**Benchtop immunoassay analyzer: product brief**

**Who and why**
- Small hospital and clinic laboratories run fluorescence test cards by hand. They need a benchtop machine that takes capped blood tubes and gives results unattended.

**Volume and cost**
- 400 a year.
- Aim: €4,500 a unit for parts and assembly, with modest tooling.

**Work**
- 50 tests an hour. Cards stay up to 8 minutes at 37 °C, ±1 °C.
- Three racks of ten tubes on board, exchangeable while it runs.
- Three kinds of test ready, one pack of 45 cards each.
- 100 dilutions without refilling.
- Measured volumes of 20 to 100 µL, within 5 %.

**Must take**
- Tubes 12.6 mm in diameter and 100 mm long, bar-coded; cap 16 mm, its top 106 mm above the tube's bottom. The operator doesn't uncap them.
- Cards 75 × 20 × 4.5 mm. The sample port is 13 mm from one end and 2.5 mm deep. The strip is excited at 365 nm and read at 615 nm.
- Strips of ten 1 mL wells at 9 mm pitch; 5 mL diluent troughs.
- Wash buffer and waste in bottles beside the machine.

**Size and supply**
- At most 600 wide, 650 deep and 600 mm high when closed.
- At most 65 kg, carried by two people.
- 100 to 240 V through an IEC 60320 C14 inlet; rated 200 W.
- RS232 to the laboratory's computer.

**Safety and service**
- Laboratory air at 15 to 30 °C.
- Opening any door or cover meant for the operator stops all motors.
- A leak inside must be noticed before it reaches the electronics.
- Circuit boards can be reached without removing mechanisms.
- To be assessed to IEC 61010-1.

**Design reasoning**

**One line for the needle**

Fifty tests an hour leave 72 s for each. In that time a tube must be sampled, the sample diluted, a card dosed, and an older card read. The tubes stay closed, so I can uncap them or pierce them. Uncapping needs a gripper, a turning drive and somewhere to put wet caps. Piercing needs one strong needle, so I pierce.

A needle on a full gantry could reach everything. It would have to carry its cross beam sideways, and that plate alone is 435 × 94 × 6 mm of aluminium, or 0.66 kg. I keep the needle in one vertical plane instead, at the middle of the machine, and bring light things to it. Racks step along a lane at the front, wells slide across behind them, and a shuttle brings the card. The gantry would save no axis, because the cards need their shuttle anyway.

Racks enter at the left, cross to the right and come forward again. Each rack is 24 mm wide, so three take 72 of the tray's 74 mm. The trays stay open for loading. The forks there are rated at 20 N and the index arm at 25; at full holding torque the arm would push with 66 N, which the safety assessment must cover. A fixed reader under the deck sees each tube's code one place before the needle.

Ten well strips at 9 mm pitch put the outer rows 40.5 mm from the middle. The tray travels from -160, behind the left door, to +40 mm. The last strip is therefore met 0.5 mm off centre, inside a 7.2 mm well.

**Through the stopper and out again**

I allow 35 N for a stopper, to be tested, and rate the lift at 60 N. The needle is 316 stainless tube, 2 mm outside and 1.2 mm inside. As it meets the cap, about 104 mm stands free between guide and hub. With pinned ends it buckles at π² × 193,000 × 0.68 / 104² ≈ 120 N.

With its point free at the bottom of a tube it is much weaker, about 20 N by estimate. A spring above the hub's collar therefore gives at 13 to 16 N over 3 mm, and a sensor sees the hub leave its seat. During piercing the spring is pressed to its stop, so there the lift's encoder has to find a stall. A shroud steadies the needle just above the cap. A steel stripper 2 mm above the cap holds the tube down as the needle leaves.

The needle stands 105 mm ahead of the middle of its two traverse carriages. At 35 N that is 3.7 N m, or 92 N up and down on carriages 40 mm apart. It also stands 49 mm beside the beam and twists it. The plate's torsion moves the point sideways by about 0.1 mm, and the hole in the shroud's foot leaves the needle 0.5 mm.

The syringe plunger is 4.6 mm in diameter with a 30 mm stroke: 16.6 mm² × 30 = 499 µL. A full motor step on the 2 mm lead is 0.01 mm, or 0.17 µL. For a card the needle stops 0.3 mm above the port's floor, with its opening below the rim.

**Ten warm places**

Eight minutes at 72 s a test means seven cards warming, plus one place loading and one being read. I provide ten. A straight row of ten is 210 mm long and must shift by almost its own length past one gate, so it takes about 400 mm of the width. A disc needs a 230 mm tub. Ten cards 20 mm wide meet at a radius of 30.8 mm; mine start at 35.

A spring hook draws the lowest card from one of three magazines onto a bed on the shuttle. After dosing, the same hook pushes it into the disc. A finger later pushes it outward under the optics and onto a 35° chute. Bed, disc and reader each lie slightly lower than the one before, so no card climbs an edge.

The disc is aluminium and evens out the heat. The heater has 30 W, and an infrared thermometer looks at the disc itself. A thermistor limits the lid to 45 °C, and a 60 °C cut-out backs it up.

**Eleven cheap axes**

Servos would cost more than these loads justify, so every axis has an open-loop stepper and an optical home switch. Eight slides share one rail size and one belt section. A 20-tooth pulley has a radius of 6.37 mm:

- Forks, card pusher and read scan: 20 N needs 0.13 N m; the motor holds 0.26.
- Rack index, well tray and shuttle: 25 N needs 0.16; the motor holds 0.42.
- Traverse: 26 N needs 0.17; the motor holds 0.55. At 375 rev/min it gives less, to be tested.
- Incubator: 0.6 N m through 4:1 needs 0.15; the motor holds 0.42. Two 6001 bearings carry it.
- Lift: 60 N on a 4 mm lead at 35 % efficiency needs 0.11 N m. At 100 mm/s the screw turns at 1,500 rev/min, so its torque there must be tested.
- Syringe: 50 N on a 2 mm lead at 25 % efficiency needs 0.06 N m. This motor's torque is to be tested too.

**Skin and bones at 400 a year**

The cost aim rules out a moulded housing. The cover and plinth are 1.5 mm steel, laser-cut, bent and powder-coated. The frame is 2 mm steel on an 8 mm aluminium base, with a 6 mm deck. The curved fascia is thermoformed from 4 mm ABS sheet, because an injection mould of that size would never pay at this volume. That process asks for draft, generous radii and routed openings.

I accept twelve smaller moulds. Sleeves run to 12,000 a year, and racks, magazines, card bed and tub have too many features to machine cheaply. The hood and doors carry their moulds on only 400 pieces each. Brackets are laser-cut, round parts turned, and blocks sawn or milled from acetal, acrylic or aluminium. Belt clamps are printed in nylon, teeth included. Motors, rails, pumps, valves, supply and computer are bought.

**Wet side, dry side**

A steel partition separates pumps, valves and syringe from the control and driver boards. Beneath pumps, valves and syringe lies a drip tray of 61 × 196 mm inside. Its sensor sits 3.5 mm above the floor, so it reacts at about 42 mL, or 25 s of the wash pump's full flow. Leads to the moving needle and shuttle roll in loops tied at both ends, and fixed looms pass the deck through grommets.

Assembly runs upward: base with supply and computer, rack feeder, uprights, deck, incubator and well tray, wet bay, bulkhead and rear panel, needle unit, plinth, fascia, and the main cover last. Feeder, deck and needle unit are built on the bench first. With the main cover off, the control and driver boards are in reach. A lid at the back leads to the supply and the fuse.

**Against the brief**

- Size: met. 550 of 600 mm wide over screw heads, 595 of 650 deep over the hose unions, 535 of 600 high.
- Mass: not shown yet. 57 kg is specified against a limit of 65; the first machine must be weighed. The base plate is 6.5 kg of it. Two people lift it by a pocket in each side; the pockets' strength is to be tested.
- Thirty tubes, exchanged while running: met. Two racks would hold only twenty tubes, so three come with each machine; the model shows two of them.
- Three packs of 45: met. A pack is 45 × 4.5 = 202.5 mm high; each magazine has room for 209.
- 100 dilutions: met for the wells. The needle leaves about 0.52 mL in each of the three 5 mL troughs. Each dilution gets at most (15 - 1.6) / 100 = 0.13 mL of diluent, so larger ones miss the target. A question to the buyer: how much does a dilution take, and may wash buffer serve as diluent? The well carrier has no room for more troughs, so beyond 0.13 mL the syringe must measure out buffer from its bottle, or diluent from a third bottle with its own valve.
- Tubes, cards, strips and troughs: fit. Tubes of 12.6 mm stand in 12.9 mm sleeves, 20 mm cards lie in a 20.6 mm channel, strips sit at 9 mm pitch and 29 mm troughs at 30. Optical sensitivity is to be tested.
- 50 tests an hour: to be tested. Every slide's full stroke out and back and a whole turn of the disc, one after another at rated speed, take 53 s of the 72; repeated dips, mixing and washing decide it.
- Eight minutes: met by the number of places. 37 ± 1 °C: to be tested, also with the heater's pauses at high load; the thermometer is good to 0.3 K.
- 5 % of 20 µL: to be tested. It equals six full steps.
- Mains inlet and RS232: met. 200 W: to be tested. Every load on at once would draw 8.3 A × 24 V = 199 W before the supply's losses, so the control program turns the 30 W heater on only while the rest draws under 140 W. At 85 % efficiency those 170 W take 170 / 0.85 = 200 W from the mains, and the other loads' full 169 W take 199 W. Whether the supply reaches 85 % is to be measured at 100 V; the average is to be tested too.
- Outside bottles: met, with two hose unions and a socket for their float switches.
- Doors: met. Switches on hood, both doors and side hatch cut 24 V from the motors of all eleven axes. Pumps and fans would run on with a supply of their own, so their outputs are fed from behind the same switches. How warm the inside gets with the fans stopped is to be tested.
- Leak: missed in part. Tray and sensor guard the wet bay, with their response to be tested, but the hoses to needle and wash well run on outside it. Rails, motors and the needle's own way leave no room for trays under them. Drip covers must shield the boards, and a leak-sensing cable on deck and base must report water before it reaches supply or computer, to be tested with a loosened hose. Still to be worked out are the covers' shapes round plugs and moving leads, the cable's way round posts and motors, and its input on the control board.
- Boards in reach: met for the control and driver boards, and for the ID card board. Its two screws lie under the rack feeder, so the feeder plate has an 8 mm hole above each. With racks and plinth off and the left fork pushed back by hand, a screwdriver reaches both, and the board comes out forward. The optics board's screws face up and the needle board's face left. With the main cover off, a screwdriver reaches both boards once their leads are unplugged and the needle's carriage is pushed back by hand.
- Operation at 15 to 30 °C and IEC 61010-1: to be tested.
- Cost: not costed. Parts, assembly and tooling must be priced before release, and the buyer asked whether twelve moulds are still modest. Steppers, shared rails, three identical driver boards, bent steel and the formed fascia serve it.

Weak spots remain. There is no separate stop button, and no axis has a brake; the risk assessment must settle whether either is needed. The operator must mix the tubes before loading. The last of thirty then stands for about 35 minutes; if the buyer can't allow that, a mixer must be added. The needle leaves roughly 0.09 mL in a well. The traverse has 300 mm of stroke, while the work uses 149.

The model that follows has no drip covers, no leak-sensing cable and no diluent from a bottle. The first two must be in before its release, and so must the third if the buyer's answer calls for it.

design.py (build123d, millimetres) builds the pieces and their assembly, and ends with product, the parts list, where each made piece names the folder of its shop programs. Its other words: bodies: what moves as one, the first standing still; joins: how the copies of a body hold; joints: a tree, each at 0 in the pose drawn; stops: copies that meet at the end of a range; couples: gears, screws, belts and cables; followers: pushed along until they touch; springs: their two ends; cables: drawn only; order: each copy with the way it comes from, and how far; show: about six seconds of the product at work; bends: pressed aside as the other moves; yearly: how many are made in a year; spec: the ratings, loads, sizes and flows of such a product; drives: what moves each axis; tools: tool points with their payload. Part 1 of 6:

FILE: design.py
"""Automatic fluorescence immunoassay analyzer for capped tubes in racks of ten: eleven stepper axes in a benchtop case."""
import math
from collections import defaultdict, namedtuple
from contextlib import contextmanager
from functools import cache

from build123d import *

# ================================================================ sizes: the case
HALF, REAR, TOP = 272, 562, 535  # half width, rear edge, top; the plinth's front is y = 0
SKIRT_Z = 18  # lower edge of the covers
SKIN, FRAME_T, PLATE_T = 1.5, 2, 6  # steel of the covers, steel of the frame, aluminium of decks and beams
RELIEF, EDGE_BREAK = 2, 0.3  # width of a bend relief; what is taken off the cut edges that a hand meets
INSIDE = HALF - SKIN
ROOF_R, SEAM_Y = 30, 122  # the seam parts the front covers from the main cover
PLINTH_Z, PLINTH_R, PLINTH_BACK = 124, 23, 116
PLINTH_PLAY, SHIM = 0.6, (12, 8, 4.4)  # from the base to each cheek of the welded plinth, for its coat and its shrinkage; the shims that fill it at the screws: length, height, slot
WALL_Y, WALL_R = 108, 6  # the wall behind the racks
ID_SLOT = (-217, -195, 45, 52)  # x0, x1, z0, z1
FASCIA_Y, FASCIA_Z, FASCIA_T, FASCIA_R, FASCIA_DRAFT = 105, 217, 3.1, 5, 3  # the wall is what is left of a 4 mm sheet
FASCIA_BACK = SEAM_Y - 0.4  # its trimmed edge
PAD_Y, PAD_BLEND, PAD_KNEE = 80, 25, 243  # the fascia's raised seat for the hood
THROAT_X, THROAT_Z = (-42, 49), 505  # the opening behind the hood
FASCIA_BOSS_D, FASCIA_BOSSES = 12, ((-257, 245), (-257, 450), (-110, 480), (110, 480), (257, 405), (257, 262))
LEFT_DOOR, RIGHT_DOOR = (-233, -98, 304, 424), (85, 245, 227, 449)  # x0, x1, z0, z1
LEFT_GRIP, RIGHT_GRIP, GRIP_DEPTH, GRIP_SLOPE = (55, 41, 11), (78, 60, 15), 5, 0.6  # finger recesses: width at the door, width at the far edge, reach
HATCH, HATCH_NOTCH = (337, 445, 235, 457), (312, 296, 397)  # right side: y0, y1, z0, z1; its finger notch: y0, z0, z1
RIGHT_POCKET, LEFT_POCKET, POCKET_DEPTH = (176, 288, 62, 118), (318, 430, 56, 112), 21  # carrying pockets
PORTS, OUTLET = (385, 441, 36, 94), (278, 438, 193, 239)  # port recess on the right, card outlet on the left
DOOR_SWING, HATCH_SWING, HOOD_SWING = 92, 90, 105
DOOR_T, DOOR_GAP, DOOR_CURL, DOOR_PIN, DOOR_EAR, DOOR_STAND = 3, 0.8, 7, 4, 3, 10  # curl: pivot to face; stand: pivot to the sheet behind
HOOD_X, HOOD_HALF, HOOD_T, HOOD_R = 4, 52, 2.5, 4
HOOD_KNEE_R, HOOD_FOOT_R = 10, 5
HOOD_FRONT, HOOD_BACK, HOOD_KNEE, HOOD_LIP, HOOD_FOOT = 9, PAD_Y - 0.1, 302, 29, (62, 256)
HOOD_CROWN = ((HOOD_FRONT, 410), (22, 488), (50, 524))  # where its front starts to curve, and two points of the crown
HOOD_PIVOT, HOOD_HINGE, HOOD_CHIN = (73, 528), 82, 47  # y, z; the hinge's length; half width of the gap in the chin
HOOD_BAR = ((PAD_Y, TOP), (66, TOP), (53, 512), (53, THROAT_Z), (PAD_Y, THROAT_Z))  # the hinge bar's section
HOOD_PIN, HOOD_INSERT, HOOD_MAGNET = (5, 22), (9, 7, 19), (74, 350)  # the friction insert: sleeve, rotor, length; the magnet: y, z
HOOD_BAR_SCREWS = ((-21, 511), (-12, 522), (12, 522), (21, 511))  # x, z: two rows, which bear a push against the open stop
YOKE_T, YOKE_PLAY, YOKE_WEB, YOKE_HUB = 3, 0.5, (34, 462, 498), 6  # the steel yoke that carries the hood; its web: y, z0, z1; radius round the pins
YOKE_ARM, YOKE_TAIL = ((41, 512.5), (62, 527), (65, 519), (53.5, 512), (47, 462)), (26, 1.5, 9)  # an arm's upper and lower edge; its tail, from the pivot: length, top, underside
HOOD_STOP, STOP_R, TAIL_SLOT = (4, 12), 24, (5, 527.5)  # the pins that the tails meet, and their radius about the pivot; the tails' slots in the fascia: width, top
HOOD_BOSS_D, HOOD_BOSSES, HOOD_NUT = 8, [(HOOD_X + x, z) for x in (-28, 28) for z in (468, 492)], (4, 4)  # a brass insert in each: diameter, length
HAT_T, HAT_HALF, HAT_FOOT, HAT_Z, HAT_SCREWS = 3, 36, 58, (THROAT_Z, 527), [(HOOD_X + x, z) for x in (-52, 52) for z in (510, 522)]  # the bracket from hinge bar to bulkhead
DOOR_PLAY, STAY_GAP, STAY_WASHER = 0.3, 0.7, (9, 4.3, 0.5)  # at a door's ends; a door that stays open has a DIN 137 wave washer at each
REED_OFF = 11  # from a door's magnet to its reed switch
BRIDGE_HALF, BRIDGE_EAR, BRIDGE_T = 36, 46, 3
BRIDGE_FACE, BRIDGE_NOSE, BRIDGE_BACK = 24, -21, 77.5
BRIDGE_TOP, BRIDGE_LEDGE, BRIDGE_STEP, BRIDGE_CHIN, BRIDGE_TIP = 280, 168, 154, 70, (-8, 50)
BRIDGE_SLOPE, BRIDGE_EAR_T, BRIDGE_SKIRT = 0.9, 12, 60  # fall of its top a mm; height of the ear; rear edge below the step
BRIDGE_BOSS_D, BRIDGE_SCREWS = 6, [(x, z) for x in (-20, 20) for z in (82, 97)]  # screwed on from inside the plinth
MOULD_DRAFT, SHUT_DRAFT = 0.7, 3  # of moulded walls; of the edges along which a mould's halves shut on each other
FOOT_D, FOOT_H, FOOT_SEAT, FEET = 36, 20, 6, [(x, y) for x in (-225, 225) for y in (45, 517)]
COVER_SCREW_Z = 24
PLINTH_SCREWS_X, PLINTH_SCREWS_Y, BASE_SCREWS_Y = (-230, 230), (12, 110), (131, 305, 505)
FRONT_SCREWS, RAIL_SCREWS, REAR_SCREWS = ((131, 203), (131, 293), (131, 461)), ((142, 483), (276, 483), (505, 483)), ((505, 461), (535, 216))  # y, z
HATCH_SCREW = (415, 220)

# racks and tubes
LANE_Y, RACK_X, FLOOR_Z = 91, 140, 96  # the tubes' line, the middle of each tray, the trays' floor
RACK_L, RACK_W, RACK_H, RACK_FLOOR, RACK_DRAFT = 202, 24, 54, 9, 0.55
TUBES, TUBE_PITCH, TUBE_D, TUBE_L, CAP_D, CAP_Z = 10, 20, 12.6, 100, 16, (86, 106)
RACK_POCKET, RACK_WINDOW, RACK_NIB = 17.6, (9, 12, 43), (3, 45)  # window: width, sill, crown; the nib above it: width, top
RACK_CORNER, RACK_HOLES, RACK_LABEL = 2.5, (3, 24, -8.8, (-60, 0, 60)), (80, 7, 14, 42, 0.7)  # holes in its top: diameter, depth, y, x; label recess: x, width, z0, z1, depth
RACK_WALL, RACK_FILLET = 2.5, 1.25  # its floor; the radius in its inside corners and round a sleeve's foot
RACK_SLOT, RACK_RIB = (8.4, 24), (7.2, 2.1)  # at the back, for the bar code: width, sill; the rib that keys a sleeve by its slot: width, reach
SLEEVE_D, SLEEVE_BORE, SLEEVE_H, SLEEVE_SLOT, SLEEVE_NOTCH = 17.2, 12.9, 75.5, (7, 26), 3  # diameters at the foot
SLEEVE_SLIT = (7, 10.2, 15)  # at the back, for the tube's bar code: width at its sill and at the top, the sill
TRAY_HALF, TRAY_Y, TRAY_TONGUE = 242.5, (30, 104), (38, 76)  # the tongue of the plinth under the bridge cover: half width, rear edge
TRAY_RIM, TRAY_BACK = PLINTH_Z - SKIN - 0.5, 117  # tops of the tray's walls

# ================================================================ sizes: the inside, all of it
BASE_Z, BASE_T = FOOT_H, 8
BASE_TOP, BACK_Y = BASE_Z + BASE_T, 559  # BACK_Y: inner face of the rear panel
ROOF_Z = TOP - SKIN - 0.3  # top of the frame, on which the roof bears
BULK_Y, BULK_Z, BULK_NOTCH = SEAM_Y + FRAME_T, (140, ROOF_Z), (-42, 36, 212)  # the bulkhead's rear face, its height, the needle's way through it
DECK_Z, DECK_HALF, UPRIGHT_FLANGE = 152, 268, 19
UPRIGHT_SCREWS_X, UPRIGHT_SCREWS_Y = 257, (140, 320, 545)
FLANGE_Z, FRONT_FLANGE_Y, REAR_FLANGE_Y = (156, 468), 140, 495  # side flanges of bulkhead and rear panel
SIDE_RAIL_Z, SIDE_RAIL_IN, BEARER_X = (470, 494), 250, 60  # a third side rail, turned over, bears the roof beside the needle's way
PARTITION_X, PARTITION_Y, PARTITION_TOP, FLANGE_W = 184, 330, 460, 18
HATCH_FRAME_X, HATCH_FRAME_Y, HATCH_WINDOW = INSIDE - 1 - DOOR_CURL - DOOR_STAND, (340, 460), (357, 425, 245, 447)
HATCH_FOOT, HATCH_HEAD = (261.5, (331, 472), 6), (345, 455)  # the frame's foot: x and y of its screws, its reach past them; its top flange, which leaves them free for the driver
LEFT_WINDOW, HOOK_WINDOW = (-218, -100, 305, 402), (-58, 240)  # the bulkhead's openings behind the left door and for the card hook
DECK_HOLES, PARTITION_HOLES, HOSE_HOLES = ((56, 152), (125, 385), (110, 520)), ((375, 192), (500, 436)), ((64, 340), (64, 360))  # x, y; y, z; x, z in the bulkhead
GROMMETS = {"Deck grommet": (36, 32, 40, 2, PLATE_T), "Partition grommet": (30, 24, 34, 2.2, FRAME_T), "Hose grommet": (12, 8, 15, 2, FRAME_T)}  # hole, bore, flange, its thickness, panel
FANS, FAN_SIDE, FAN_DEPTH, FAN_PITCH, FAN_FLANGE = ((195, 88), (100, 420)), 80, 25, 71.5, 4  # x, z on the rear panel
INLET_AT, INLET_CUT, UNIONS, BOTTLES_AT = (-195, 105), (27.5, 47.5), ((200, 270), (222, 270)), (222, 330)  # the last: socket for the bottles' float switches
BOTTLE_SOCKET = (16, 14, 28)  # GX16 with a flange: body, its depth, screws
EARTH_X, EARTH_Z, BASE_EARTHS, PLINTH_EARTH, COVER_EARTH = -240, (120, 70), (500, (-95, 20)), (-20, 60), (215, 380, 500)  # the last: x, y under the roof, z on the rear panel
VENT_SLOT, VENT_PITCH, LID_VENT, REAR_VENT = (4, 44), 8, (-70, 90, 15), (-170, 420, 15)  # x, z, count
SERVICE_WINDOW, SERVICE_LAP, UPRIGHT_WINDOW = (-150, 130, 44, 132), (16, 11), (140, 300, 48, 128)  # the ways in to supply, fuse and feeder
LOOM_BRACKET, LOOM_SLOT, LOOM_PITCH, LOOM_TIE = (20, 14, 30), 6.8, 5, (3.6, 1.2, 4.2)  # width, leg, tab; the tie: width, thickness, room under it
LOOP_Y, SHUTTLE_LOOP = 163, (20, 139, 182)  # where the loops are tied: y on the lift's plate; x on the shuttle, y on the deck and on the shuttle
LIFT_EDGE, LIFT_LOOP = 18, (365, 2.3)  # the front edge of the lift's plate, from its rail; where the needle's line and leads are tied to it: z, their pitch

# what all slides share: u along the travel, v across, w up from the plate
RAIL_W, RAIL_H, RAIL_PITCH, RAIL_SEAT, RAIL_SPARE = 12, 8, 25, 3.5, 40  # miniature profile rail 12; a rail is the stroke plus RAIL_SPARE
SLIDE_L, SLIDE_W, SLIDE_H = 34.7, 27, 13
SLIDE_HOLES = [(u, v) for u in (-7.5, 7.5) for v in (-10, 10)]
BUFFER_D, BUFFER_H = 8, 12
MOTOR_SIDE, MOTOR_PILOT, MOTOR_SHAFT, MOTOR_SHAFT_L = 42.3, 22, 5, 24  # NEMA 17
MOTOR_HOLES = [(u, v) for u in (-15.5, 15.5) for v in (-15.5, 15.5)]
BELT_PITCH, BELT_W, BELT_LOW, BELT_BACK, BELT_LAND, BELT_TOOTH = 2, 6, 3.5, 0.376, 0.254, ((0.68, 0), (0.3, 0.7))  # GT2
BELT_V, PULLEY_OUT, SMALL_TEETH, LARGE_TEETH, TURN_TEETH = 32, 26, 20, 80, 150  # PULLEY_OUT: a pulley's axis past the end of the stroke
SET_SCREW_W, SLOT_W, SLOT_PLAY, WASHER_T = 14.5, 4.4, 4, 0.5  # slots tighten the belts
CLAMP_L, CLAMP_V, CLAMP_LOW, CLAMP_HOLES = 22, (15.5, 30), 3.2, ((-6, 20), (6, 20))
CARRIER_HALF, CARRIER_V, CARRIER_T = 17, (-14, 26), 2
FLAG_U, FLAG_V, SWITCH_OUT, SWITCH_HOLES = 5, -24, 14, ((-9.5, -31), (9.5, -31))
SCREW_D, SCREW_W, NUT_PITCH = 8, 25, 16  # Tr8 lead screws, their height over the plate, the nut's screws
NUT_BLOCK = (12, -15, 24, 37)  # half length, v0, v1, top
TOOL_V, TOOL_W, ARM_HOLES, ARM_TOP = 40, 30, ((0, 19.5), (8, 19.5)), 44  # the line of needle or plunger beside a screw axis
MOTOR_PLATE_OUT, MOTOR_BUFFER_V = 25, 16.5  # its inner face past the end of the stroke; its buffer, beside the screw
POST_D = 12
DOWEL, DOWEL_OUT = (3, 8), 2.5  # what must run in line is pushed against two dowels, which stand so far out, before its screws are tightened

# rack feeder
FEEDER_Z, FEEDER = 76, (-256, 240, 3, 284)
FEEDER_POSTS = ((-247, 15), (0, 15), (220, 15), (-200, 272), (20, 272), (215, 230), (-20, 130))
TRAY_FEET = [(x, y) for x in (-225, 22, 225) for y in (45, 92)]
FORK_REACH, FORK_SPAN, FINGER_W, FINGER_TOP = 30, 50, 8, 101
FORK_FLAG, INDEX_FLAG_V = (-24, -14, -62), 48  # flags for the switches at the drawn-back ends: the fork's u0, u1 and tip; the index arm's tip
INFEED_Y, OUTFEED_Y = (37, 107), (106, 136)  # strokes of the carriages
INDEX_Y, INDEX_X, INDEX_ARM, INDEX_Z, INDEX_TIP = 222, (-218, 72), (-42, -32, -12), 118, 86  # the arm: left edge, pushing edge, right edge at its root
INDEX_BEND = -24
INPUT_X = 3 - RACK_X  # the input rack has just left its runners, and lies between their ends and the tray's wall
RACK_KEYS, KEY_PLAY = (-70, 20), 1.1  # notches under a rack: one that is set in the wrong way round stands on the runners, above the fork
RUNNER, RUNNER_X, RUNNER_Y, RUNNER_SCREWS = (10, 6), (0, *(side * RACK_X + x for side in (-1, 1) for x in RACK_KEYS)), (32, LANE_Y - RACK_W / 2 - 0.3), (40, 68)  # width, thickness
RACK_SENSORS = ((-60, LANE_Y), (60, 42))
TUBE_SENSOR_Z, TUBE_READER, READER_TILT = 184, (-TUBE_PITCH, 205, 133), 12  # from under the deck it reads a tube one place before the needle, 108 away
SIGHT_HALF, SIGHT = 7, (182, 180, 188)  # the slot that it looks through: its end in the deck, its top in the bulkhead and in the rack wall

# cards
CARD_L, CARD_W, CARD_T, CARD_Z, CARD_PORT, STACK = 75, 20, 4.5, 228, 13, 45
CARD_WELL, DOSE_GAP = (1.5, 3.5, 2.5), 0.3  # the sample port: radius at its floor and at its rim, depth; the needle doses with its tip so far above that floor
MAG_X, MAG_HALF, NOTCH_Z = (110, 155, 200), 15, 220  # the magazines, their feet, and the notches that these pass
MAG_Y, MAG_WALL, MAG_INSIDE, MAG_TOP, MAG_GRIP, MAG_GATE = (124.5, 204.5), 2, 10.5, 438, (108.6, 300, 380), 233.9
LEDGE_Z, MAG_PITCH = CARD_Z + 0.3, MAG_X[1] - MAG_X[0]  # a card steps down from the magazine's ledge to the bed
MAG_GUIDE, MAG_GUIDE_SCREWS = (74, 12, 2.4), (-29, 8)  # length, height, and the lip that holds a foot down
DETENT_AT, DETENT_BALL, DETENT_GAP, DIMPLE = (190, 227), (3.5, 1), 0.2, 0.7  # a ball plunger holds each magazine in: y, z; ball, stroke; its body to the wall
HOOK_SLOT, HOOK_W, HOOK_T, HOOK_SEAT, HOOK_BARBS, HOOK_HOLES = 10, 6, 0.5, 28, (-45, 43), (-8, 8)
HOOK_TEETH, HOOK_WEB, HOOK_HEEL, HOOK_FLAG = ((8, 30), (6, 15)), 4, 3.3, 12  # each tooth's height and ramp in degrees; the strip under them; a ramp's low end; the carrier's rear end
SHELF_X, SHELF_LOW, SHELF_SLOT_Y = (78, 232), 198, 148
SHUTTLE_Y, SHUTTLE_X, SADDLE_TOP = 225, (-50, 200), 38
PUSHER_Z, PUSHER_Y, PUSHER_AT, PUSHER_PLATE = DECK_Z + SADDLE_TOP + PLATE_T, (169, 279), 265, (131, 328, -52, 54)
BED_Y, BED_Z, BED_HALF, BED_STRAPS, BED_LEGS = (208, 314), (225, 233, 235), 14.3, ((238, 250), (264, 274)), [(y, x) for y in (219, 269) for x in (-46, 46)]
BED_CARD_Y, BED_PLAY, BED_LEAD, STRAP_LEAD = PUSHER_AT + HOOK_BARBS[0], 0.3, (7, 1.4), (4, 1.2)
BRAKE_Y, BRAKE_BALL, BRAKE_INSERT = 244, (2.5, 0.4), (5, 4)  # the ball plunger that holds a card on the bed: its ball, and how far that stands out against a card
CARD_READER, READER_LIFT, READER_HOLE = (110, 283), 40, (22, 30)  # on spacers, 52 above the card
CODE_SCREWS = (-15, 15)

# incubator and reader
TURN_AT, PLACES_ON_DISC, LOAD_ANGLE, READ_ANGLE = (SHUTTLE_X[0], 432), 10, 270, 198
DISC_D, DISC_Z, DISC_FLOOR, DISC_RECESS, DISC_SLOT, CARD_R = 208, (222.5, 232.5), 227.4, 38, 20.8, 35
READ_FLOOR, FLARE, READ_RAMP = DISC_FLOOR - 0.5, (8, 2), (6, 1.5)  # a card steps down from bed to disc to reader, each time into a flared mouth
SPINDLE_D, SPINDLE_Z, COLLAR_D, COLLAR_Z, CLIP_T, GROOVE_D = 12, (107, 222), 16, (151, 154), 1, 11.5
BEARING_D, BEARING_W, BEARING_Z, BEARING_FLOAT = 28, 8, (112, 143), 0.2  # 6001, tight on the spindle (k5); the upper one is tight in the housing too (N7), the lower one floats in it (H7)
BORE_CLIP = (29.4, 1.2, 2.9, 3)  # DIN 472, where that float ends: groove, thickness, width; the bore beyond the groove
SPINDLE_RELIEF = (11.9, 1.5)  # between the seats: diameter, and the ramp at each end
HOUSING_D, HOUSING_FLANGE, HOUSING_BOLTS, HOUSING_THROAT = 36, 58, 23.5, 24
HUB_D, HUB_FLANGE, HUB_SPIGOT, HUB_Z, HUB_GRUB_Z, HUB_BOLTS = 20, 34, 16, (204, 217.5, 225.5), 210, 13
TUB_R, TUB_Z, TUB_LUG_R, TUB_LUGS, LID_T = (112, 115), (217, 220, 233.5), 122, (45, 135, 228, 325), 3
HEATER_R, HEATER_T, HEATER_PAD, FOAM_T, CUTOUT_R, PROBE_R = (52, 100), 1, (0, 47, 4), 6, 24, 42
TUB_FOAM, DISC_EYE = (20, 100, 12), (-24, 17)  # the foam under the tub: radii, thickness; where an infrared thermometer in the lid looks at the disc
MOUTH_R, MOUTH_EAR = 113, 5.5  # a sensor in the lid sees a card that lies across the gap between bed and disc
READ_R, READ_BED, HEAD_Z, HEAD_SCREWS = 141, 181, 242, 14
READER_Z, READER_SIDE, READER_R, READER_BLADE = 254, 55, (-2, 138), (10, 20)  # the carriage meets its buffer before the blade meets the optical head
READER_TOE, READER_FLAG = (-32, DISC_FLOOR + 1.3, HEAD_Z - 1), (26, 38)  # the toe passes under the optical head: its tip, z0, z1
READER_PLATE, READER_POSTS = (-190, 52, -36, 54), ((-128, -29), (-184, -6), (-100, 62))
HEAD_HALF, HEAD_PROFILE = 17, ((-9, 0), (52, 0), (52, 23.08), (27.48, 47.6), (-9, 47.6))  # outward from the spot that is read, up from its seat
OPTIC_D, APERTURE, LENS_RIM, SPACER_L, FILTER_T, LAMP_REACH = 12, 7, 1.5, 7, 2, (26, 62)
LEAD_IN = 0.5  # chamfer at the mouth of the optics' bores
PINHOLE, STRIP_Z = (1, 0.4), 2.5  # the stop that picks a spot of 1 mm: hole, thickness; the strip's height in its card
STACK_RING, RING_ROOM = (9, 1.5), 1.2  # the O-ring that keeps the lenses pressed, and the room left for it
CHUTE_X, CHUTE_Z, CHUTE_Y = (-213, -229, -269), (224, 196), (322, 402)  # it falls at 35 degrees

# wells, needle, liquids
WELL_RAIL_Y, WELL_Z, WELL_X, WELL_TRAY = 262, 244, (-160, 40), (55, -128, 6)  # the tray, a fork for the carrier: half width, front edge, thickness
WELLS, WELL_PITCH, WELL_D, WELL_DEPTH, WELL_V = 10, 9, 8, 24, -62.5
TROUGH, TROUGHS, TROUGH_V = (26, 12), (-30, 0, 30), -117
BASKET_HALF, BASKET_V, BASKET_T, BASKET_RIM, BASKET_LOW, BASKET_PLAY = 47.5, (-131, -15.7), 2, 53, 8, 0.3  # the well carrier; BASKET_LOW: its ends stay so far under the flanges
BASKET_FILLET, BASKET_CORNER, FORK_LEAD = BASKET_T / 2, 3.5, 0.8  # its inside corners; its outside in plan; the chamfer on the fork that clears the radius under its rims
BASKET_KEY, BASKET_HANDLE, BASKET_PEG = (-70, 6, 2.5), (40, 3.5, 60), 4.2  # key: v, width, reach; handle: width, thickness, height
WELL_POSTS, WELL_FLAG, WELL_CLEAR = ((-224, 262), (-125, 309), (72, 345)), 68, 55  # WELL_CLEAR: the traverse at which the handle passes the needle unit
BEAM_X, BEAM_Z, BEAM_V, TRAVERSE, LIFT_BACK, SECOND_CARRIAGE = -49, 385, (-40, 54), 300, 45, 40  # the traverse's two carriages run behind the lift's rail
LIFT_Z, LIFT_LOW, LIFT_LEAD = (288, 451), 268, 4  # the tip goes down to 2 above a tube's floor
NEEDLE_D, NEEDLE_WALL, NEEDLE_TIP, NEEDLE_POINT = 2, 0.4, 271, 3  # the last: the point's length
NEEDLE_PORT, NEEDLE_VENT = (0.7, 0.15, 10), (0.2, 30, 112)  # the point's bore: diameter, offset at its back, slant; the groove that vents a tube past its stopper: depth, from, to
GUIDE_Z, GUIDE_HALF, GUIDE_TOP, GUIDE_CHAMBER, GUIDE_PORTS = (LIFT_LOW, 283), 8, 40, (3, 12), (272, 279)  # the guide is a wash collar: rinsed at the lower port, sucked dry at the upper
CRASH, COLLAR_SEAT, HOLDER_U, HOLDER_V, HOLDER_LOW = 3, 3, (-4, 22), 54, 20  # the needle's give; its collar's seat in the holder; the holder's ends, front and back
HOLDER_RELIEF = 10  # the corner of its wing is cut back under the motor's screws, so that the buffer ends the way up
HUB_FLOAT = 0.75  # the hub's play in holder and cap, so that the guide alone centres the needle
STEM_D, SHOULDER_D, HUB_COLLAR, HUB_HEAD, BARB = 4, 10, (12.5, 3), (8, 27), (3, 8)  # HUB_HEAD: diameter, top; BARB: what a hose of 2.5 bore is pushed on
# The crash spring gives at 13 to 16 N, under the needle's buckling load at any depth. A stopper takes up to 35 N: it is pierced with the hub
# against the holder's cap, while the shroud steadies the needle just above the point and the lift's encoder watches for a stall.
SPRING = dict(wire=1, outer=12.4, active_coils=5, free_length=27, fitted_length=16)
PORT, PORT_FLOOR, PASSAGE, PORT_RING, RING_SQUEEZED = (6, 6.5, 1), 8, 1.5, (2, 1.5), 1.15  # flat-bottomed M6 port for syringe and ferrules: thread, its depth, pitch
NEEDLE_Z = (NEEDLE_TIP + NEEDLE_POINT, LIFT_Z[1] + COLLAR_SEAT + HUB_HEAD[1] - PORT_FLOOR)  # the tube's ends
STRIPPER_HALF, STRIPPER_Y, STRIPPER_Z = 24, 68, (190, 215)
SHROUD_HALF, SHROUD_Y, SHROUD_BORE, STEADY, SHROUD_SCREWS = 10, (69, 101), 6, (3, 6), ((-5.5, 75), (5.5, 75))  # STEADY: the hole at its foot, and its length
CAP_GUIDE, CAP_GUIDE_Y, CAP_GUIDE_Z = (10, 33), (LANE_Y + CAP_D / 2 + 0.1, 107, 117.5), 204  # half length of its face and of the whole; its face, its flared ends, its back; its underside
LEVER_PIVOT, LEVER_PIN, LEVER_HALF, LEVER_SWING = (76, 243), (4, 26), SHROUD_HALF + 0.3 + SKIN, 10  # the cap clamp's lever: y, z; its pin; half width; how far it falls open
LEVER_WEB, LEVER_NOSE, LEVER_HEEL = (62, 237, 256), 277, (113, 3)  # y, z0, z1; the top of its finger; the heel of its counterweight: y, radius
LEAF_T, LEAF_HALF, LEAF_Z, LEAF_SCREWS = 0.5, 6, 205, (243, 251)  # the cap spring; its foot's height
LEAF_V = (30, 6.5, 13, 5.5)  # the V in its foot: slope of the flanks, half width; half width and depth of the ramps beside it
LEAF_KNEE, LEAF_FREE = (234, 4), 3  # its knee: z, degrees as it sits on a cap; free, it is bent so many degrees further
WASH_Y, WASH_X, WASH_D, WASH_H, WASH_CUP, WASH_PORTS = 110.5, (-9, 15), 18, 50, (9, 36), (17.5, 36)
PLUNGER_HOLE = 4.5  # wide for its M3 screw, which is tightened last, with the plunger pushed home in its barrel
SYRINGE_Y, SYRINGE_Z, SYRINGE_LEAD, SYRINGE_PLATE = 372, (310, 340), 2, (-38, 60, 450)  # the plate: v0, v1, top
SYRINGE_STOP, SYRINGE_STOP_AT = (4, 24), (0.5, 20)  # a dowel stops the nut block before the plunger meets the barrel's end; past the stroke, v
PUMP_HEAD_Z, PUMP_HEAD_V, PUMP_HEAD_TOP, BARREL_Z, PLUNGER_D = (412, 446), (26, 56), 38, 358, 4.6
VALVES, PUMPS = ((520, 400), (475, 380), (470, 320)), ((515, 205), (440, 205))  # y, z on the partition: wash, syringe and drain valve; wash and waste pump
VALVE_PORTS, VALVE_TOP, PUMP_PORTS, PUMP_PORT_W = (-9, 0, 9), 30, (-8, 8), 45
DRIP_TRAY, DRIP_WALL, DRIP_SENSOR, DRIP_CORNER = (PARTITION_X + 1, 250, 350, BACK_Y - 0.5, 12), (2, 10), 5.5, 6.5  # x0, x1, y0, y1, height; walls and floor, the front wall; its sensor's height

# electrics: middle, size, and the sockets on each board
BOARD_T, BOARD_LIFT, BOARD_EDGE = 1.6, 8, 4
DRIVER_BOARD, DRIVER_AT = (124, 74), ((398, 252), (398, 332), (398, 412))  # y, z: they and the control board stand on the partition's dry side
DRIVER_SOCKETS = {"motor": [(-42 + 28 * k, 32) for k in range(4)], "home": [(-46 + 12 * k, -32) for k in range(4)], "bus": [(20, -32), (32, -32)], "power": [(-56, -4)]}
CONTROL_BOARD, CONTROL_AT = (210, 70), (512, 310)
LOADS = (("heater", 30), ("wash pump", 5), ("waste pump", 5), ("wash valve", 2.5), ("syringe valve", 2.5), ("drain valve", 2.5), ("lower fan", 2), ("upper fan", 2))  # watts at 24 V
SENSORS, GUARDS = ("rack in lane", "output tray full", "tube", "card", "cup", "leak"), ("hood", "left door", "right door", "side hatch leaf")
CONTROL_SOCKETS = {"load": [(-92 + 8.6 * k, 30) for k in range(len(LOADS))], "feed": [(14 + 14 * k, 30) for k in range(3)], "power": [(90, 30)], "guard": [(100, -20 + 8 * k) for k in range(len(GUARDS))],
                   "sense": [(-92 + 9.5 * k, -30) for k in range(len(SENSORS))], "bottles": [(-33, -30)], "probe": [(-21, -30)], "card": [(-11, -30)], "reader": [(11, -30), (22.5, -30)], "bus": [(34, -30)],
                   "pc": [(44.5, -30)], "optics": [(58, -30)], "needle": [(76, -30)], "disc": [(90, -30)]}
NEEDLE_BOARD, NEEDLE_BOARD_AT = (56, 40), (308, -22)
NEEDLE_SOCKETS = {"trunk": [(0, 15)], "needle": [(-14, -15)], "crash": [(-1, -15)], "encoder": [(12, -15)]}
OPTICS_BOARD, OPTICS_BOARD_AT, OPTICS_SCREWS = (32, 34), 7, ((16, -13), (16, 13))
OPTICS_SOCKETS = {"trunk": [(-6, 13)], "lamp": [(12, 0)]}
ID_BOARD, ID_BOARD_AT, ID_SOCKET = (44, 32), (sum(ID_SLOT[:2]) / 2, 19), (25, 14, 16)
ID_SOCKETS = {"trunk": [(0, 11)]}
SUPPLY, SUPPLY_AT, SUPPLY_HOLES = (215, 115, 30), (-125, 498), [(x, y) for x in (-75, 75) for y in (-25, 25)]
PC, PC_AT, FUSE_AT = (110, 116, 70), (207, sum(PORTS[:2]) / 2), (30, 525)


# ================================================================ book-keeping: copies, holes, joints and the order of assembly
UP, DOWN, LEFT, RIGHT, FRONT, BACK = (0, 0, 1), (0, 0, -1), (-1, 0, 0), (1, 0, 0), (0, -1, 0), (0, 1, 0)
WORLD = Location()
PLACES, BODIES, HOLES, SLOTS, COPIES = defaultdict(list), defaultdict(list, frame=[]), defaultdict(list), defaultdict(list), {}
ORDER, JOINS, JOINTS, STOPS, COUPLES, DRIVES, FOLLOWERS = [], [], [], [], [], [], []
BENCH, PRESSED_IN = [ORDER], defaultdict(dict)
Bore = namedtuple("Bore", "kind at way d depth through pitch")  # kind: clear, sink (flat-bottomed), drill, ream, tap, port (tapped, flat-bottomed)
Thread = namedtuple("Thread", "d length pitch")
COARSE, CLEARANCE = {3: 0.5, 4: 0.7, 5: 0.8, 6: 1, 8: 1.25}, {2.9: 3.4, 3: 3.4, 4: 4.5, 4.8: 5.5, 5: 5.5, 6: 6.6}
TAPPING_PILOT, SINK_D, LOCK_WASHER = 2.3, 6.2, (7.6, 4.1, 0.9)
CLINCH, CLINCH_SHANK = {3: (4.2, 6.3, 1.5), 4: (5.4, 7.9, 2)}, 0.9  # self-clinching nuts: shank, body, its height; the shank's length
HARD_SHEETS = ("Reader bracket", "Tube stripper", "Clamp lever")  # stainless sheet takes hardened clinch nuts
STANDARDS = {"Cap screw": "ISO4762", "Button screw": "ISO7380", "Thread lock button screw": "ISO7380", "Pan screw": "ISO7045", "Tapping screw": "TAPPING"}
STUDS = {"Rubber buffer": Thread(3, 5, 0.5), "Board standoff": Thread(3, 6, 0.5), "Cover standoff": Thread(4, 6, 0.7), "Catch post": Thread(3, 4, 0.5), "Hose barb": Thread(5, 10, 0.8), "Panel union": Thread(5, 7.5, 0.8),
         "Thermistor probe": Thread(3, 3, 0.5), "Card brake": Thread(4, 9, 0.7), "Door sensor": Thread(5, 12, 0.5), "Hood sensor": Thread(5, 46, 0.5), "Rack sensor": Thread(5, 25, 0.5), "Tube sensor": Thread(5, 18, 0.5), "Crash sensor": Thread(5, 7.2, 0.5),
         "Disc thermometer": Thread(8, LID_T, 1), "Card sensor": Thread(5, LID_T, 0.5), "Liquid sensor": Thread(5, 10, 0.8), "Collar barb": Thread(3, 3.5, 0.5), "Reader standoff": Thread(3, 6, 0.5), "Tube fitting": Thread(6, 5, 1), "Detent body": Thread(6, 14, 1)}


def frame(origin, u=RIGHT, w=UP):
    return Location(Plane(origin=origin, x_dir=u, z_dir=w))


def point(at, *xyz):
    return (at * Pos(*xyz)).position


def heading(at, way):
    return point(at, *way) - at.position


def numbers(vector):
    return [round(v, 4) + 0 for v in vector]


def polar(r, degrees):
    return r * math.cos(math.radians(degrees)), r * math.sin(math.radians(degrees))


def copy_of(piece, at, body="frame"):
    PLACES[piece].append(at)
    name = f"{piece}-{len(PLACES[piece])}"
    COPIES[name] = (piece, at, body)
    BODIES[body].append(name)
    return name


def step(names, way=None, travel=0, **how):
    BENCH[-1].append({"put": list(names), **({"from": numbers(way), "travel": travel} if way else {}), **how})
    return names


def put(piece, at, way=UP, travel=40, body="frame", **how):
    return step([copy_of(piece, at, body)], way, travel, **how)[0]


def put_all(piece, places, way=UP, travel=40, body="frame"):
    return step([copy_of(piece, at, body) for at in places], way, travel)


@contextmanager
def module(name, way=None, travel=0, **how):
    """What is put inside is built on the bench first, and then goes in as one."""
    BENCH.append([])
    yield
    steps = BENCH.pop()
    BENCH[-1].append({"group": name, "steps": steps})
    step(["@" + name], way, travel, **how)


def hole(copy, at, kind, d, depth, through=False, pitch=0):
    """Notes a hole in that copy's piece, from at's origin down its z."""
    piece, place, _ = COPIES[copy]
    own = place.inverse() * at
    bore = Bore(kind, tuple(numbers(own.position)), tuple(numbers(heading(own, DOWN))), d, depth, through, pitch)
    if bore not in HOLES[piece]:
        HOLES[piece].append(bore)


def slot(copy, at, wide):
    """Notes a slot along at's x in that copy's plate."""
    piece, place, _ = COPIES[copy]
    SLOTS[piece].append((place.inverse() * at, wide))


def thread_of(screw):
    if screw in STUDS:
        return STUDS[screw]
    d, length = (float(v) for v in screw.split()[-1].lstrip("M").split("x"))
    return Thread(d, length, COARSE.get(d, 0))


def facing(at, spot, way):
    """A place at spot whose z points along way, both in the frame at."""
    return at * Location(Plane(origin=spot, z_dir=way))


def press_in(piece, at, way, sheet):
    """A nut or stud that is pressed into a sheet on the bench, from way."""
    name = copy_of(piece, at, COPIES[sheet][2])
    PRESSED_IN[sheet].setdefault(tuple(numbers(heading(at, way))), []).append(name)
    JOINS.append([name, sheet, "press"])
    return name


def with_hardware(steps):
    """The order of assembly, in which each sheet gets its nuts and studs before it is fitted."""
    for one in steps:
        sheet = one.get("put", [None])[0]
        hardware = [{"put": names, "from": list(way), "travel": 10} for way, names in PRESSED_IN.get(sheet, {}).items()]
        if "group" in one:
            yield one | {"steps": list(with_hardware(one["steps"]))}
        elif hardware and "from" in one:
            yield from ({"group": sheet + " with its nuts", "steps": [{"put": [sheet]}, *hardware]}, one | {"put": [f"@{sheet} with its nuts"]})
        else:
            yield from (one, *hardware)


def clinched(screw, wall):
    d, _, pitch = thread_of(screw)
    return 0 < wall <= FRAME_T and pitch == COARSE.get(d)


def fasten(screw, at, spots, way, into, through=(), grip=0, wall=0, sink=0, travel=0, entry=None, tapped=0):
    """Screws whose heads bear at spots and face way. They clamp grip mm of through; wall: into is so thick, and is tapped right through, or has
    clinch nuts if it is sheet; sink: counterbore; entry: the move that brings them in from the side; tapped: a blind thread's depth."""
    d, length, pitch = thread_of(screw)
    targets = into if isinstance(into, list) else [into] * len(spots)
    names = []
    for spot, target in zip(spots, targets):
        head = facing(at, spot, way)
        names.append(copy_of(screw, head, COPIES[target][2]))
        for k, clamped in enumerate(through):
            hole(clamped, head, "clear", CLEARANCE[d], grip, True)
            if sink and not k:
                hole(clamped, head * Pos(0, 0, sink), "sink", SINK_D, sink)
        if clinched(screw, wall):
            hole(target, head * Pos(0, 0, -grip), "drill", CLINCH[d][0], wall, True)
            nut = "Hardened clinch nut" if COPIES[target][0] in HARD_SHEETS else "Clinch nut"
            press_in(f"{nut} M{d:g}", head * Pos(0, 0, -grip - wall) * Rot(180, 0, 0), UP, target)
        elif pitch:
            hole(target, head * Pos(0, 0, -grip), "tap", d, wall or tapped or length - grip + 2 * pitch, bool(wall), pitch)
        else:
            hole(target, head * Pos(0, 0, -grip), "drill", TAPPING_PILOT, wall or length - grip + 1, bool(wall))
    if entry:
        return step(names, path=[numbers(heading(at, way) * travel), list(entry)])
    return step(names, heading(at, way), travel or length + 2)


def fence(copy, at, us, edge, side, wall=0):
    """Dowels that stand out of a piece along at's z, at us, and touch the line v = edge from that side. wall: the piece is so thick, and is reamed right through."""
    (d, length), places = DOWEL, [at * Pos(u, edge + side * DOWEL[0] / 2, 0) for u in us]
    for place in places:
        hole(copy, place, "ream", d, wall or length - DOWEL_OUT + 1, bool(wall))
    JOINS.extend([dowel, copy, "press"] for dowel in put_all("Dowel", [place * Pos(0, 0, DOWEL_OUT - length) for place in places], heading(at, UP), length, COPIES[copy][2]))


def port(copy, at):
    """A flat-bottomed port, from at's origin down its z."""
    d, depth, pitch = PORT
    hole(copy, at, "port", d, depth, False, pitch)


def fitting(copy, at):
    """A nut in a port: its ferrule grips the tube and seals on the port's floor."""
    port(copy, at)
    return put("Tube fitting", at, heading(at, UP), PORT_FLOOR + 2, COPIES[copy][2])


def at_height(spots, w, du=0, dv=0):
    return [(u + du, v + dv, w) for u, v in spots]


def corners_of(size):
    """Where a board is screwed down; a long one also in the middle of its sides."""
    return [(a * (size[0] / 2 - BOARD_EDGE), b * (size[1] / 2 - BOARD_EDGE)) for a in ((-1, 0, 1) if size[0] > 100 else (-1, 1)) for b in (-1, 1)]


def joint(name, kind, on, at, axis, span=None, **more):
    JOINTS.append({"name": name, "type": kind, "on": on, "moves": name, "at": numbers(at), "axis": numbers(axis), **({"range": list(span)} if span else {}), **more})


def only_after(name, first):
    next(j for j in JOINTS if j["name"] == name)["after"] = first


# ================================================================ the axes
Slide = namedtuple("Slide", "name at lo hi drawn motor_end home_end motor on")  # lo, hi, drawn: the carriage's u; ends: -1 or 1
ON_DECK, READ_WAY = Pos(*TURN_AT, 0), Rot(0, 0, READ_ANGLE)
LIFT_Y = LANE_Y + TOOL_V
INFEED = Slide("rack infeed", frame((-RACK_X, 0, FEEDER_Z), BACK), *INFEED_Y, INFEED_Y[0], 1, -1, "Stepper 34", "frame")
INDEX = Slide("rack index", frame((0, INDEX_Y, FEEDER_Z)), *INDEX_X, INDEX_X[0], 1, -1, "Stepper 40", "frame")
OUTFEED = Slide("rack outfeed", frame((RACK_X, 0, FEEDER_Z), BACK), *OUTFEED_Y, OUTFEED_Y[1], 1, 1, "Stepper 34", "frame")
NEEDLE_Y = Slide("needle traverse", frame((BEAM_X, 0, BEAM_Z), BACK, RIGHT), LIFT_Y + LIFT_BACK, LIFT_Y + LIFT_BACK + TRAVERSE, LIFT_Y + LIFT_BACK, 1, 1, "Stepper 48", "frame")
LIFT = Slide("needle lift", frame((BEAM_X + SLIDE_H + PLATE_T, LIFT_Y, 0), UP, RIGHT), *LIFT_Z, LIFT_Z[1], 1, 1, "Lift", NEEDLE_Y.name)
WELL = Slide("well tray", frame((0, WELL_RAIL_Y, WELL_Z)), *WELL_X, WELL_X[0], -1, -1, "Stepper 40", "frame")
SHUTTLE = Slide("card shuttle", frame((0, SHUTTLE_Y, DECK_Z)), *SHUTTLE_X, 0, 1, -1, "Stepper 40", "frame")
PUSHER = Slide("card pusher", frame((SHUTTLE.drawn, 0, PUSHER_Z), BACK), *PUSHER_Y, PUSHER_AT, 1, 1, "Stepper 34", SHUTTLE.name)
READER = Slide("read scan", ON_DECK * READ_WAY * Rot(0, 0, 180) * Pos(0, READER_SIDE, READER_Z), -READER_R[1], -READER_R[0], -READER_R[0], -1, 1, "Stepper 34", "frame")
SYRINGE = Slide("syringe", frame((PARTITION_X + PLATE_T, SYRINGE_Y, 0), DOWN, RIGHT), -SYRINGE_Z[1], -SYRINGE_Z[0], -SYRINGE_Z[1], 1, 1, "Syringe", "frame")
SMALL_R, LARGE_R = (n * BELT_PITCH / (2 * math.pi) for n in (SMALL_TEETH, LARGE_TEETH))
SOCKETS = {}  # where each motor's and home switch's lead plugs in


def carriages(axis):
    return (0, SECOND_CARRIAGE) if axis is NEEDLE_Y else (0,)


def rail_length(axis):
    return axis.hi - axis.lo + carriages(axis)[-1] + RAIL_SPARE


def rail_holes(length):
    count = (length - 10) // RAIL_PITCH + 1
    return [(k - (count - 1) / 2) * RAIL_PITCH for k in range(count)]


def carriage(axis):
    return axis.at * Pos(axis.drawn, 0, 0)


def pulley_u(axis, end):
    return axis.hi + PULLEY_OUT if end > 0 else axis.lo - PULLEY_OUT


def turn_belt_centres():
    """The distance between the incubator's pulleys at which its belt closes."""
    c = 100
    for _ in range(20):
        a = math.asin((LARGE_R - SMALL_R) / c)
        c = (TURN_TEETH * BELT_PITCH - LARGE_R * (math.pi + 2 * a) - SMALL_R * (math.pi - 2 * a)) / (2 * math.cos(a))
    return c


def on_belt(s, h, r1, r2, c):
    """The point s along a belt's pitch line, clockwise from where it leaves the first pulley, and h outside that line."""
    a = math.asin((r1 - r2) / c)
    run, wrap = c * math.cos(a), r2 * (math.pi - 2 * a)
    if s < run:
        return (r1 + h) * math.sin(a) + s * math.cos(a), (r1 + h) * math.cos(a) - s * math.sin(a)
    if s < run + wrap:
        t = math.pi / 2 - a - (s - run) / r2
        return c + (r2 + h) * math.cos(t), (r2 + h) * math.sin(t)
    s -= run + wrap
    if s < run:
        return c + (r2 + h) * math.sin(a) - s * math.cos(a), -(r2 + h) * math.cos(a) - s * math.sin(a)
    t = a - math.pi / 2 - (s - run) / r1
    return (r1 + h) * math.cos(t), (r1 + h) * math.sin(t)


def meshing(tooth, x, teeth):
    """How far the pulley at x is turned to take that tooth of the incubator's belt."""
    u, v = on_belt((tooth + 0.5) * BELT_PITCH, 0, LARGE_R, SMALL_R, TURN_CENTRES)
    return math.degrees(math.atan2(v, u - x)) % (360 / teeth) - 180 / teeth


def guide(axis, plate, buffers=(-1, 1)):
    """Rail, carriages and buffers on a plate. The rail is screwed at both ends and at every second hole; a carriage is pushed aside for the screws under it."""
    length, up, last, cover = rail_length(axis), heading(axis.at, UP), carriages(axis)[-1], SLIDE_L / 2 + 3.5
    middle = (axis.lo + axis.hi + last) / 2
    _, *blocks = step([copy_of(f"Rail {length}", axis.at * Pos(middle, 0, 0), axis.on), *[copy_of("Rail carriage", carriage(axis) * Pos(u, 0, 0), axis.name) for u in carriages(axis)]], up, 20)
    holes = sorted({middle + u for u in (*rail_holes(length)[::2], rail_holes(length)[-1])})
    under = [u for u in holes if axis.drawn - cover < u < axis.drawn + last + cover]
    for spots in filter(None, ([u for u in holes if u not in under], under)):
        fasten("Cap screw M3x8", axis.at, [(u, 0, RAIL_SEAT) for u in spots], UP, plate, grip=RAIL_SEAT, wall=PLATE_T)
    if under:
        shift = under[-1] + cover - axis.drawn if axis.drawn < middle else under[0] - cover - last - axis.drawn
        BENCH[-1][-1]["aside"] = {block_: numbers(heading(axis.at, RIGHT) * shift) for block_ in blocks}
    if buffers:
        fasten("Rubber buffer", axis.at, [(middle + end * (length + BUFFER_D) / 2, 0, 0) for end in buffers], UP, plate, wall=PLATE_T)
    joint(axis.name, "slide", axis.on, point(carriage(axis), 0, 0, SLIDE_H), heading(axis.at, RIGHT), (axis.lo - axis.drawn, axis.hi - axis.drawn))
    return blocks


def home_switch(name, at, plate, flagged=False):
    """flagged: the flag stands in the switch's slot, so the switch slides in from the side."""
    switch = put("Home switch", at, None, body=COPIES[plate][2], path=[numbers(heading(at, FRONT) * 7.3)] * flagged + [numbers(heading(at, UP) * 25)])
    fasten("Cap screw M3x8", at, at_height(SWITCH_HOLES, 3), UP, plate, grip=3, wall=PLATE_T)
    SOCKETS[name + " home"] = switch


def homed(axis, plate, out=SWITCH_OUT, tip=FLAG_V):
    """The switch stands where the axis is clear of what it works on, out past the carriage there. tip: the v of its flag's tip."""
    home = axis.drawn if axis is PUSHER else axis.hi if axis.home_end > 0 else axis.lo
    at = axis.at * Pos(home + axis.home_end * out, tip, 0) * Rot(0, 0, 180 * (tip > 0)) * Pos(0, -FLAG_V, 0)
    home_switch(axis.name, at, plate, abs(axis.drawn - home) < SLIDE_L)


def stepper(name, kind, at, plate, plug=0, spin=0, slotted=False):
    """A motor under a plate, with its pulley above it. plug: the side that its lead leaves on; spin: how the pulley stands; slotted: it slides to tighten its belt."""
    on, rotor, up = COPIES[plate][2], name + " rotor", heading(at, UP)
    turned = at * Rot(0, 0, spin)
    motor, shaft = step([copy_of(kind, at * Pos(0, 0, -PLATE_T) * Rot(0, 0, plug), on), copy_of(kind + " shaft", turned * Pos(0, 0, -PLATE_T), rotor)], -up, 30)
    if slotted:
        for spot, wide in (((0, 0), MOTOR_PILOT + 0.3), *((spot, SLOT_W) for spot in MOTOR_HOLES)):
            slot(plate, at * Pos(*spot), wide)
        put_all("Washer M3", [at * Pos(*spot) for spot in MOTOR_HOLES], up, 5, on)
        fasten("Cap screw M3x10", at, at_height(MOTOR_HOLES, WASHER_T), UP, motor, grip=PLATE_T + WASHER_T)
    else:
        hole(plate, at, "clear", MOTOR_PILOT + 0.3, PLATE_T, True)
        fasten("Button screw M3x10", at, at_height(MOTOR_HOLES, 0), UP, motor, [plate], PLATE_T)  # carriage and belt clamp pass over their low heads
    pulley = put("Motor pulley", turned, up, 20, rotor)
    grub = facing(turned, (0, 7, SET_SCREW_W), BACK)
    put("Thread lock set screw M3x5", grub, heading(grub, UP), 8, rotor)
    hole(pulley, grub * Pos(0, 0, 1), "tap", 3, 6, True, COARSE[3])
    joint(rotor, "hinge", on, at.position, up)
    SOCKETS[name + " motor"] = motor
    return motor, shaft, pulley

def belt_drive(axis, plate, newtons, speed, plug=0):
    """Rail, motor, idler, belt and clamp of a slide. Gives its carriages and its clamp."""
    up, idle = heading(axis.at, UP), axis.name + " idler"
    blocks = guide(axis, plate)
    motor, shaft, pulley = stepper(axis.name, axis.motor, axis.at * Pos(pulley_u(axis, axis.motor_end), BELT_V, 0), plate, plug)
    at = axis.at * Pos(pulley_u(axis, -axis.motor_end), BELT_V, 0)
    idler, _ = step([copy_of("Idler", at, idle), copy_of("Idler stud", at, axis.on)], up, 15)
    slot(plate, at, SLOT_W)
    put("Thread lock nut M4", at * Pos(0, 0, -PLATE_T) * Rot(180, 0, 0), -up, 8, axis.on)
    belt = put(f"Belt {2 * (axis.hi - axis.lo + 2 * PULLEY_OUT) + SMALL_TEETH * BELT_PITCH}", axis.at * Pos(pulley_u(axis, -1), BELT_V, 0), None, body=axis.on, in_place="wound")
    clamp = put("Belt clamp", carriage(axis), up, 15, axis.name)
    joint(idle, "hinge", axis.on, at.position, up)
    COUPLES.append({"follows": axis.name + " rotor", "drive": axis.name, "ratio": 360 / (SMALL_TEETH * BELT_PITCH), "between": [clamp, pulley], "belt": belt})
    COUPLES.append({"follows": idle, "drive": axis.name + " rotor", "ratio": 1, "between": [idler, pulley], "belt": belt})
    DRIVES.append({"joint": axis.name, "by": [motor, shaft], "rated": newtons, "peak": 26, "speed": speed})
    return blocks, clamp


def carried(axis, piece, blocks, clamp=None, thick=CARRIER_T, wing=CARRIER_T, at=None, fenced=False):
    """Screws a piece on a carriage and its belt clamp. thick, wing: the piece's height over each. fenced: dowels under it bear on the carriage's reference side."""
    if fenced:
        with module(f"{axis.name} {piece.lower()}", heading(axis.at, UP), 30):
            copy = put(piece, carriage(axis), None, body=axis.name)
            fence(copy, carriage(axis) * Pos(0, 0, SLIDE_H) * Rot(0, 180, 0), (-4, 4), SLIDE_W / 2, 1)
    else:
        copy = put(piece, at or carriage(axis), heading(axis.at, UP), 30, axis.name)
    grip = 5 if thick > CARRIER_T else CARRIER_T
    for block_, u in zip(blocks, carriages(axis)):
        fasten("Cap screw M3x8" if thick > CARRIER_T else "Thread lock button screw M3x5", carriage(axis), at_height(SLIDE_HOLES, SLIDE_H + grip, u), UP, block_, [copy], grip, sink=thick - grip)
    if clamp:
        fasten("Tapping screw 2.9x9.5", carriage(axis), at_height(CLAMP_HOLES, SLIDE_H + CARRIER_T), UP, clamp, [copy], CARRIER_T, SLIDE_H - CLAMP_LOW, wing - CARRIER_T)
    return copy


def screw_drive(axis, plate, lead, newtons, speed, plug=0):
    """Rail, nut block and lead screw motor of a slide; the motor's plate has the buffer for its end. Gives the nut block."""
    half, _, _, top = NUT_BLOCK
    along, rotor, end = heading(axis.at, RIGHT), axis.name + " rotor", axis.hi + MOTOR_PLATE_OUT
    fence(plate, axis.at, (axis.lo + 4, axis.hi - 4), RAIL_W / 2, 1, PLATE_T)
    nut_block = carried(axis, "Nut block", guide(axis, plate, ()), thick=top - SLIDE_H, fenced=True)
    homed(axis, plate, half - 3)
    face = axis.at * frame((end + PLATE_T, 0, SCREW_W), UP, LEFT)
    with module(axis.name + " drive", along, axis.hi - axis.lo + 70):
        motor, screw, nut = step([copy_of(axis.motor + " motor", face * Rot(0, 0, plug), axis.on), copy_of(axis.motor + " screw", face, rotor),
                                  copy_of(axis.motor + " nut", axis.at * frame((axis.drawn + half, 0, SCREW_W), UP, LEFT), axis.name)])
        motor_plate = put("Motor plate", face, -along, axis.hi - axis.lo + 70, axis.on)
        fasten("Cap screw M3x10", face, at_height(MOTOR_HOLES, PLATE_T), UP, motor, [motor_plate], PLATE_T)
        fasten("Rubber buffer", face, [(0, MOTOR_BUFFER_V, PLATE_T)], UP, motor_plate, wall=PLATE_T)
    fasten("Cap screw M3x12", axis.at, [(end + PLATE_T, v, -PLATE_T / 2) for v in (-12, 12)], RIGHT, plate, [motor_plate], PLATE_T)
    hole(nut_block, COPIES[nut][1] * Rot(180, 0, 0), "drill", 10.4, 2 * half, True)
    fasten("Cap screw M3x30", carriage(axis), [(-half, 0, SCREW_W + side * NUT_PITCH / 2) for side in (-1, 1)], LEFT, nut, [nut_block], 2 * half, 3.5)
    joint(rotor, "hinge", axis.on, face.position, along)
    COUPLES.append({"follows": rotor, "drive": axis.name, "ratio": -360 / lead, "between": [screw, nut], "unit": True})
    DRIVES.append({"joint": axis.name, "by": [motor, screw], "rated": newtons, "peak": 100, "speed": speed})
    SOCKETS[axis.name + " motor"] = motor
    return nut_block


def tool_arm(axis, piece, nut_block):
    arm = put(piece, carriage(axis), heading(axis.at, UP), 25, axis.name)
    fasten("Cap screw M3x12", carriage(axis), at_height(ARM_HOLES, ARM_TOP), UP, nut_block, [arm], ARM_TOP - NUT_BLOCK[3])
    return arm


def posts(piece, spots, z, plate, thick):
    """Posts on a plate's top at z, screwed from below."""
    names = put_all(piece, [Pos(x, y, z) for x, y in spots], UP, 20)
    fasten("Cap screw M4x16", WORLD, at_height(spots, z - thick), DOWN, names, [plate], thick)
    return names


def board(piece, at, size, plate, wall, spots=None):
    """A board on standoffs, which in a sheet are pressed in flush; at lies on the plate, under its middle."""
    spots = spots or corners_of(size)
    if wall > FRAME_T:
        standoffs = fasten("Board standoff", at, at_height(spots, 0), UP, plate, wall=wall)
    else:
        standoffs = [press_in("Clinch standoff", at * Pos(*spot, -wall), DOWN, plate) for spot in spots]
        for spot in spots:
            hole(plate, at * Pos(*spot), "drill", CLINCH[3][0], wall, True)
    copy = put(piece, at * Pos(0, 0, BOARD_LIFT), heading(at, UP), 15, COPIES[plate][2])
    fasten("Pan screw M3x6", at, at_height(spots, BOARD_LIFT + BOARD_T), UP, standoffs, [copy], BOARD_T, **({} if wall > FRAME_T else {"travel": 25, "entry": (0, 0, 300)}))
    return copy


def grommets(piece, places, sheet):
    JOINS.extend([grommet, sheet, "snap"] for grommet in put_all(piece, places, heading(places[0], UP), 15))


def earthed(metal, at, wall=0):
    """A ring tag under a lock washer: on a stud in a sheet of that wall, or under a screw in the base. The tag points along at's -y."""
    up, stack = heading(at, UP), 1.7
    if wall:
        hole(metal, at, "drill", 4, wall, True)
        press_in("Earth stud", at * Pos(0, 0, -wall), DOWN, metal)
    tag = put("Earth terminal", at, up, 10)
    put("Lock washer", at * Pos(0, 0, 0.8), up, 10)
    if wall:
        put("Nut M4", at * Pos(0, 0, stack), up, 10)
    else:
        fasten("Button screw M4x8", at, [(0, 0, stack)], UP, metal, grip=stack, wall=BASE_T)
    return tag


def loom_bracket(at, plate, over=False, wall=PLATE_T):
    """Where a moving loop of leads is tied down. over: the tab reaches back over the plate's edge. wall: 0 if it stands on that edge."""
    way, body = LEFT if over else RIGHT, COPIES[plate][2]
    bracket = put("Loom bracket", at, heading(at, way), 10, body)
    fasten("Button screw M3x6", at, [(0 if over else SKIN, v, 5 - LOOM_BRACKET[1]) for v in (-5, 5)], way, plate, [bracket], SKIN, wall)
    JOINS.append([put("Cable tie", at, None, body=body, in_place="tied"), bracket, "tie"])


def door_frame(origin, inward, outward):
    """x along the hinge, y toward the free edge, z out of the case; the origin lies on the pivot."""
    return frame(origin, Vector(inward).cross(Vector(outward)), outward)


def door(name, piece, at, size, sheet, catch, sensor, stop, stays=False):
    """A door between two pivot brackets on the sheet behind it, with a magnet that closes on a steel post and works a reed switch beside that.
    catch, sensor: x and y of post and switch. stays: wave washers on its pivots hold it where it is left."""
    along, out, behind, gap = heading(at, RIGHT), heading(at, UP), -DOOR_STAND - FRAME_T, STAY_GAP if stays else DOOR_PLAY
    post = fasten("Catch post", at, [(*catch, -DOOR_STAND)], UP, sheet, wall=FRAME_T)[0]
    for end in (-1, 1):
        seat = at * Rot(0, 0, 90 - 90 * end) * Pos(size[0] / 2 + gap, 0, -DOOR_STAND)
        bracket = put("Door bracket", seat, along * end, 8)
        fasten("Button screw M3x5", seat, [(-8, v, -FRAME_T) for v in (-5.5, 5.5)], DOWN, bracket, [sheet], FRAME_T, SKIN)
        if end < 0:
            with module(name, along, 8):
                leaf = put(piece, at, None, body=name)
                magnet = put("Door magnet", at * Pos(*catch, DOOR_CURL - DOOR_T - 3), -out, 10, name)
                washers = [put("Wave washer", facing(at, (side * size[0] / 2, 0, 0), (side, 0, 0)), along * side, 6, name) for side in (-1, 1) if stays]
    JOINS.append([magnet, leaf, "glue"])
    swing = DOOR_SWING if stop == "Fascia-1" else HATCH_SWING
    joint(name, "hinge", "frame", at.position, along, (0, swing), holds_by=[washers[1], bracket] if stays else "hand")  # shut, its magnet holds it
    STOPS.extend([{"joint": name, "at": 0, "between": [magnet, post]}, {"joint": name, "at": swing, "between": [leaf, stop]}])
    SOCKETS[name] = fasten("Door sensor", at, [(*sensor, behind)], DOWN, sheet, wall=FRAME_T)[0]


def code_reader(at, into, wall=0):
    """Its window lies on at's origin and looks down at's z."""
    reader = put("Code reader", at, heading(at, UP), 15)
    fasten("Cap screw M3x8", at, [(u, 0, 3) for u in CODE_SCREWS], UP, into, [reader], 3, wall)
    return reader


def inner(opening):
    a0, a1, b0, b1 = opening
    return a1 - a0 - 2 * DOOR_GAP, b1 - b0 - 2 * DOOR_GAP


def middle_of(opening):
    return sum(opening[:2]) / 2, sum(opening[2:]) / 2


PIVOT_IN, PIVOT_Y = DOOR_GAP + DOOR_CURL, FASCIA_Y + DOOR_CURL
LEFT_LEAF, RIGHT_LEAF, HATCH_LEAF = inner(LEFT_DOOR), inner(RIGHT_DOOR)[::-1], inner(HATCH)[::-1]  # along the hinge, across
READ_SPOT = ON_DECK * READ_WAY * Pos(READ_R, 0, HEAD_Z)
LAMP_LINE = READ_SPOT * Pos(0, 0, READ_FLOOR + STRIP_Z - HEAD_Z) * Rot(0, 45, 0)
TUBE_X = [(k - (TUBES - 1) / 2) * TUBE_PITCH for k in range(TUBES)]
WELL_ROW = [(k - (WELLS - 1) / 2) * WELL_PITCH for k in range(WELLS)]
TURN_CENTRES = turn_belt_centres()
FAN_HOLES = [(a * FAN_PITCH / 2, b * FAN_PITCH / 2) for a in (-1, 1) for b in (-1, 1)]
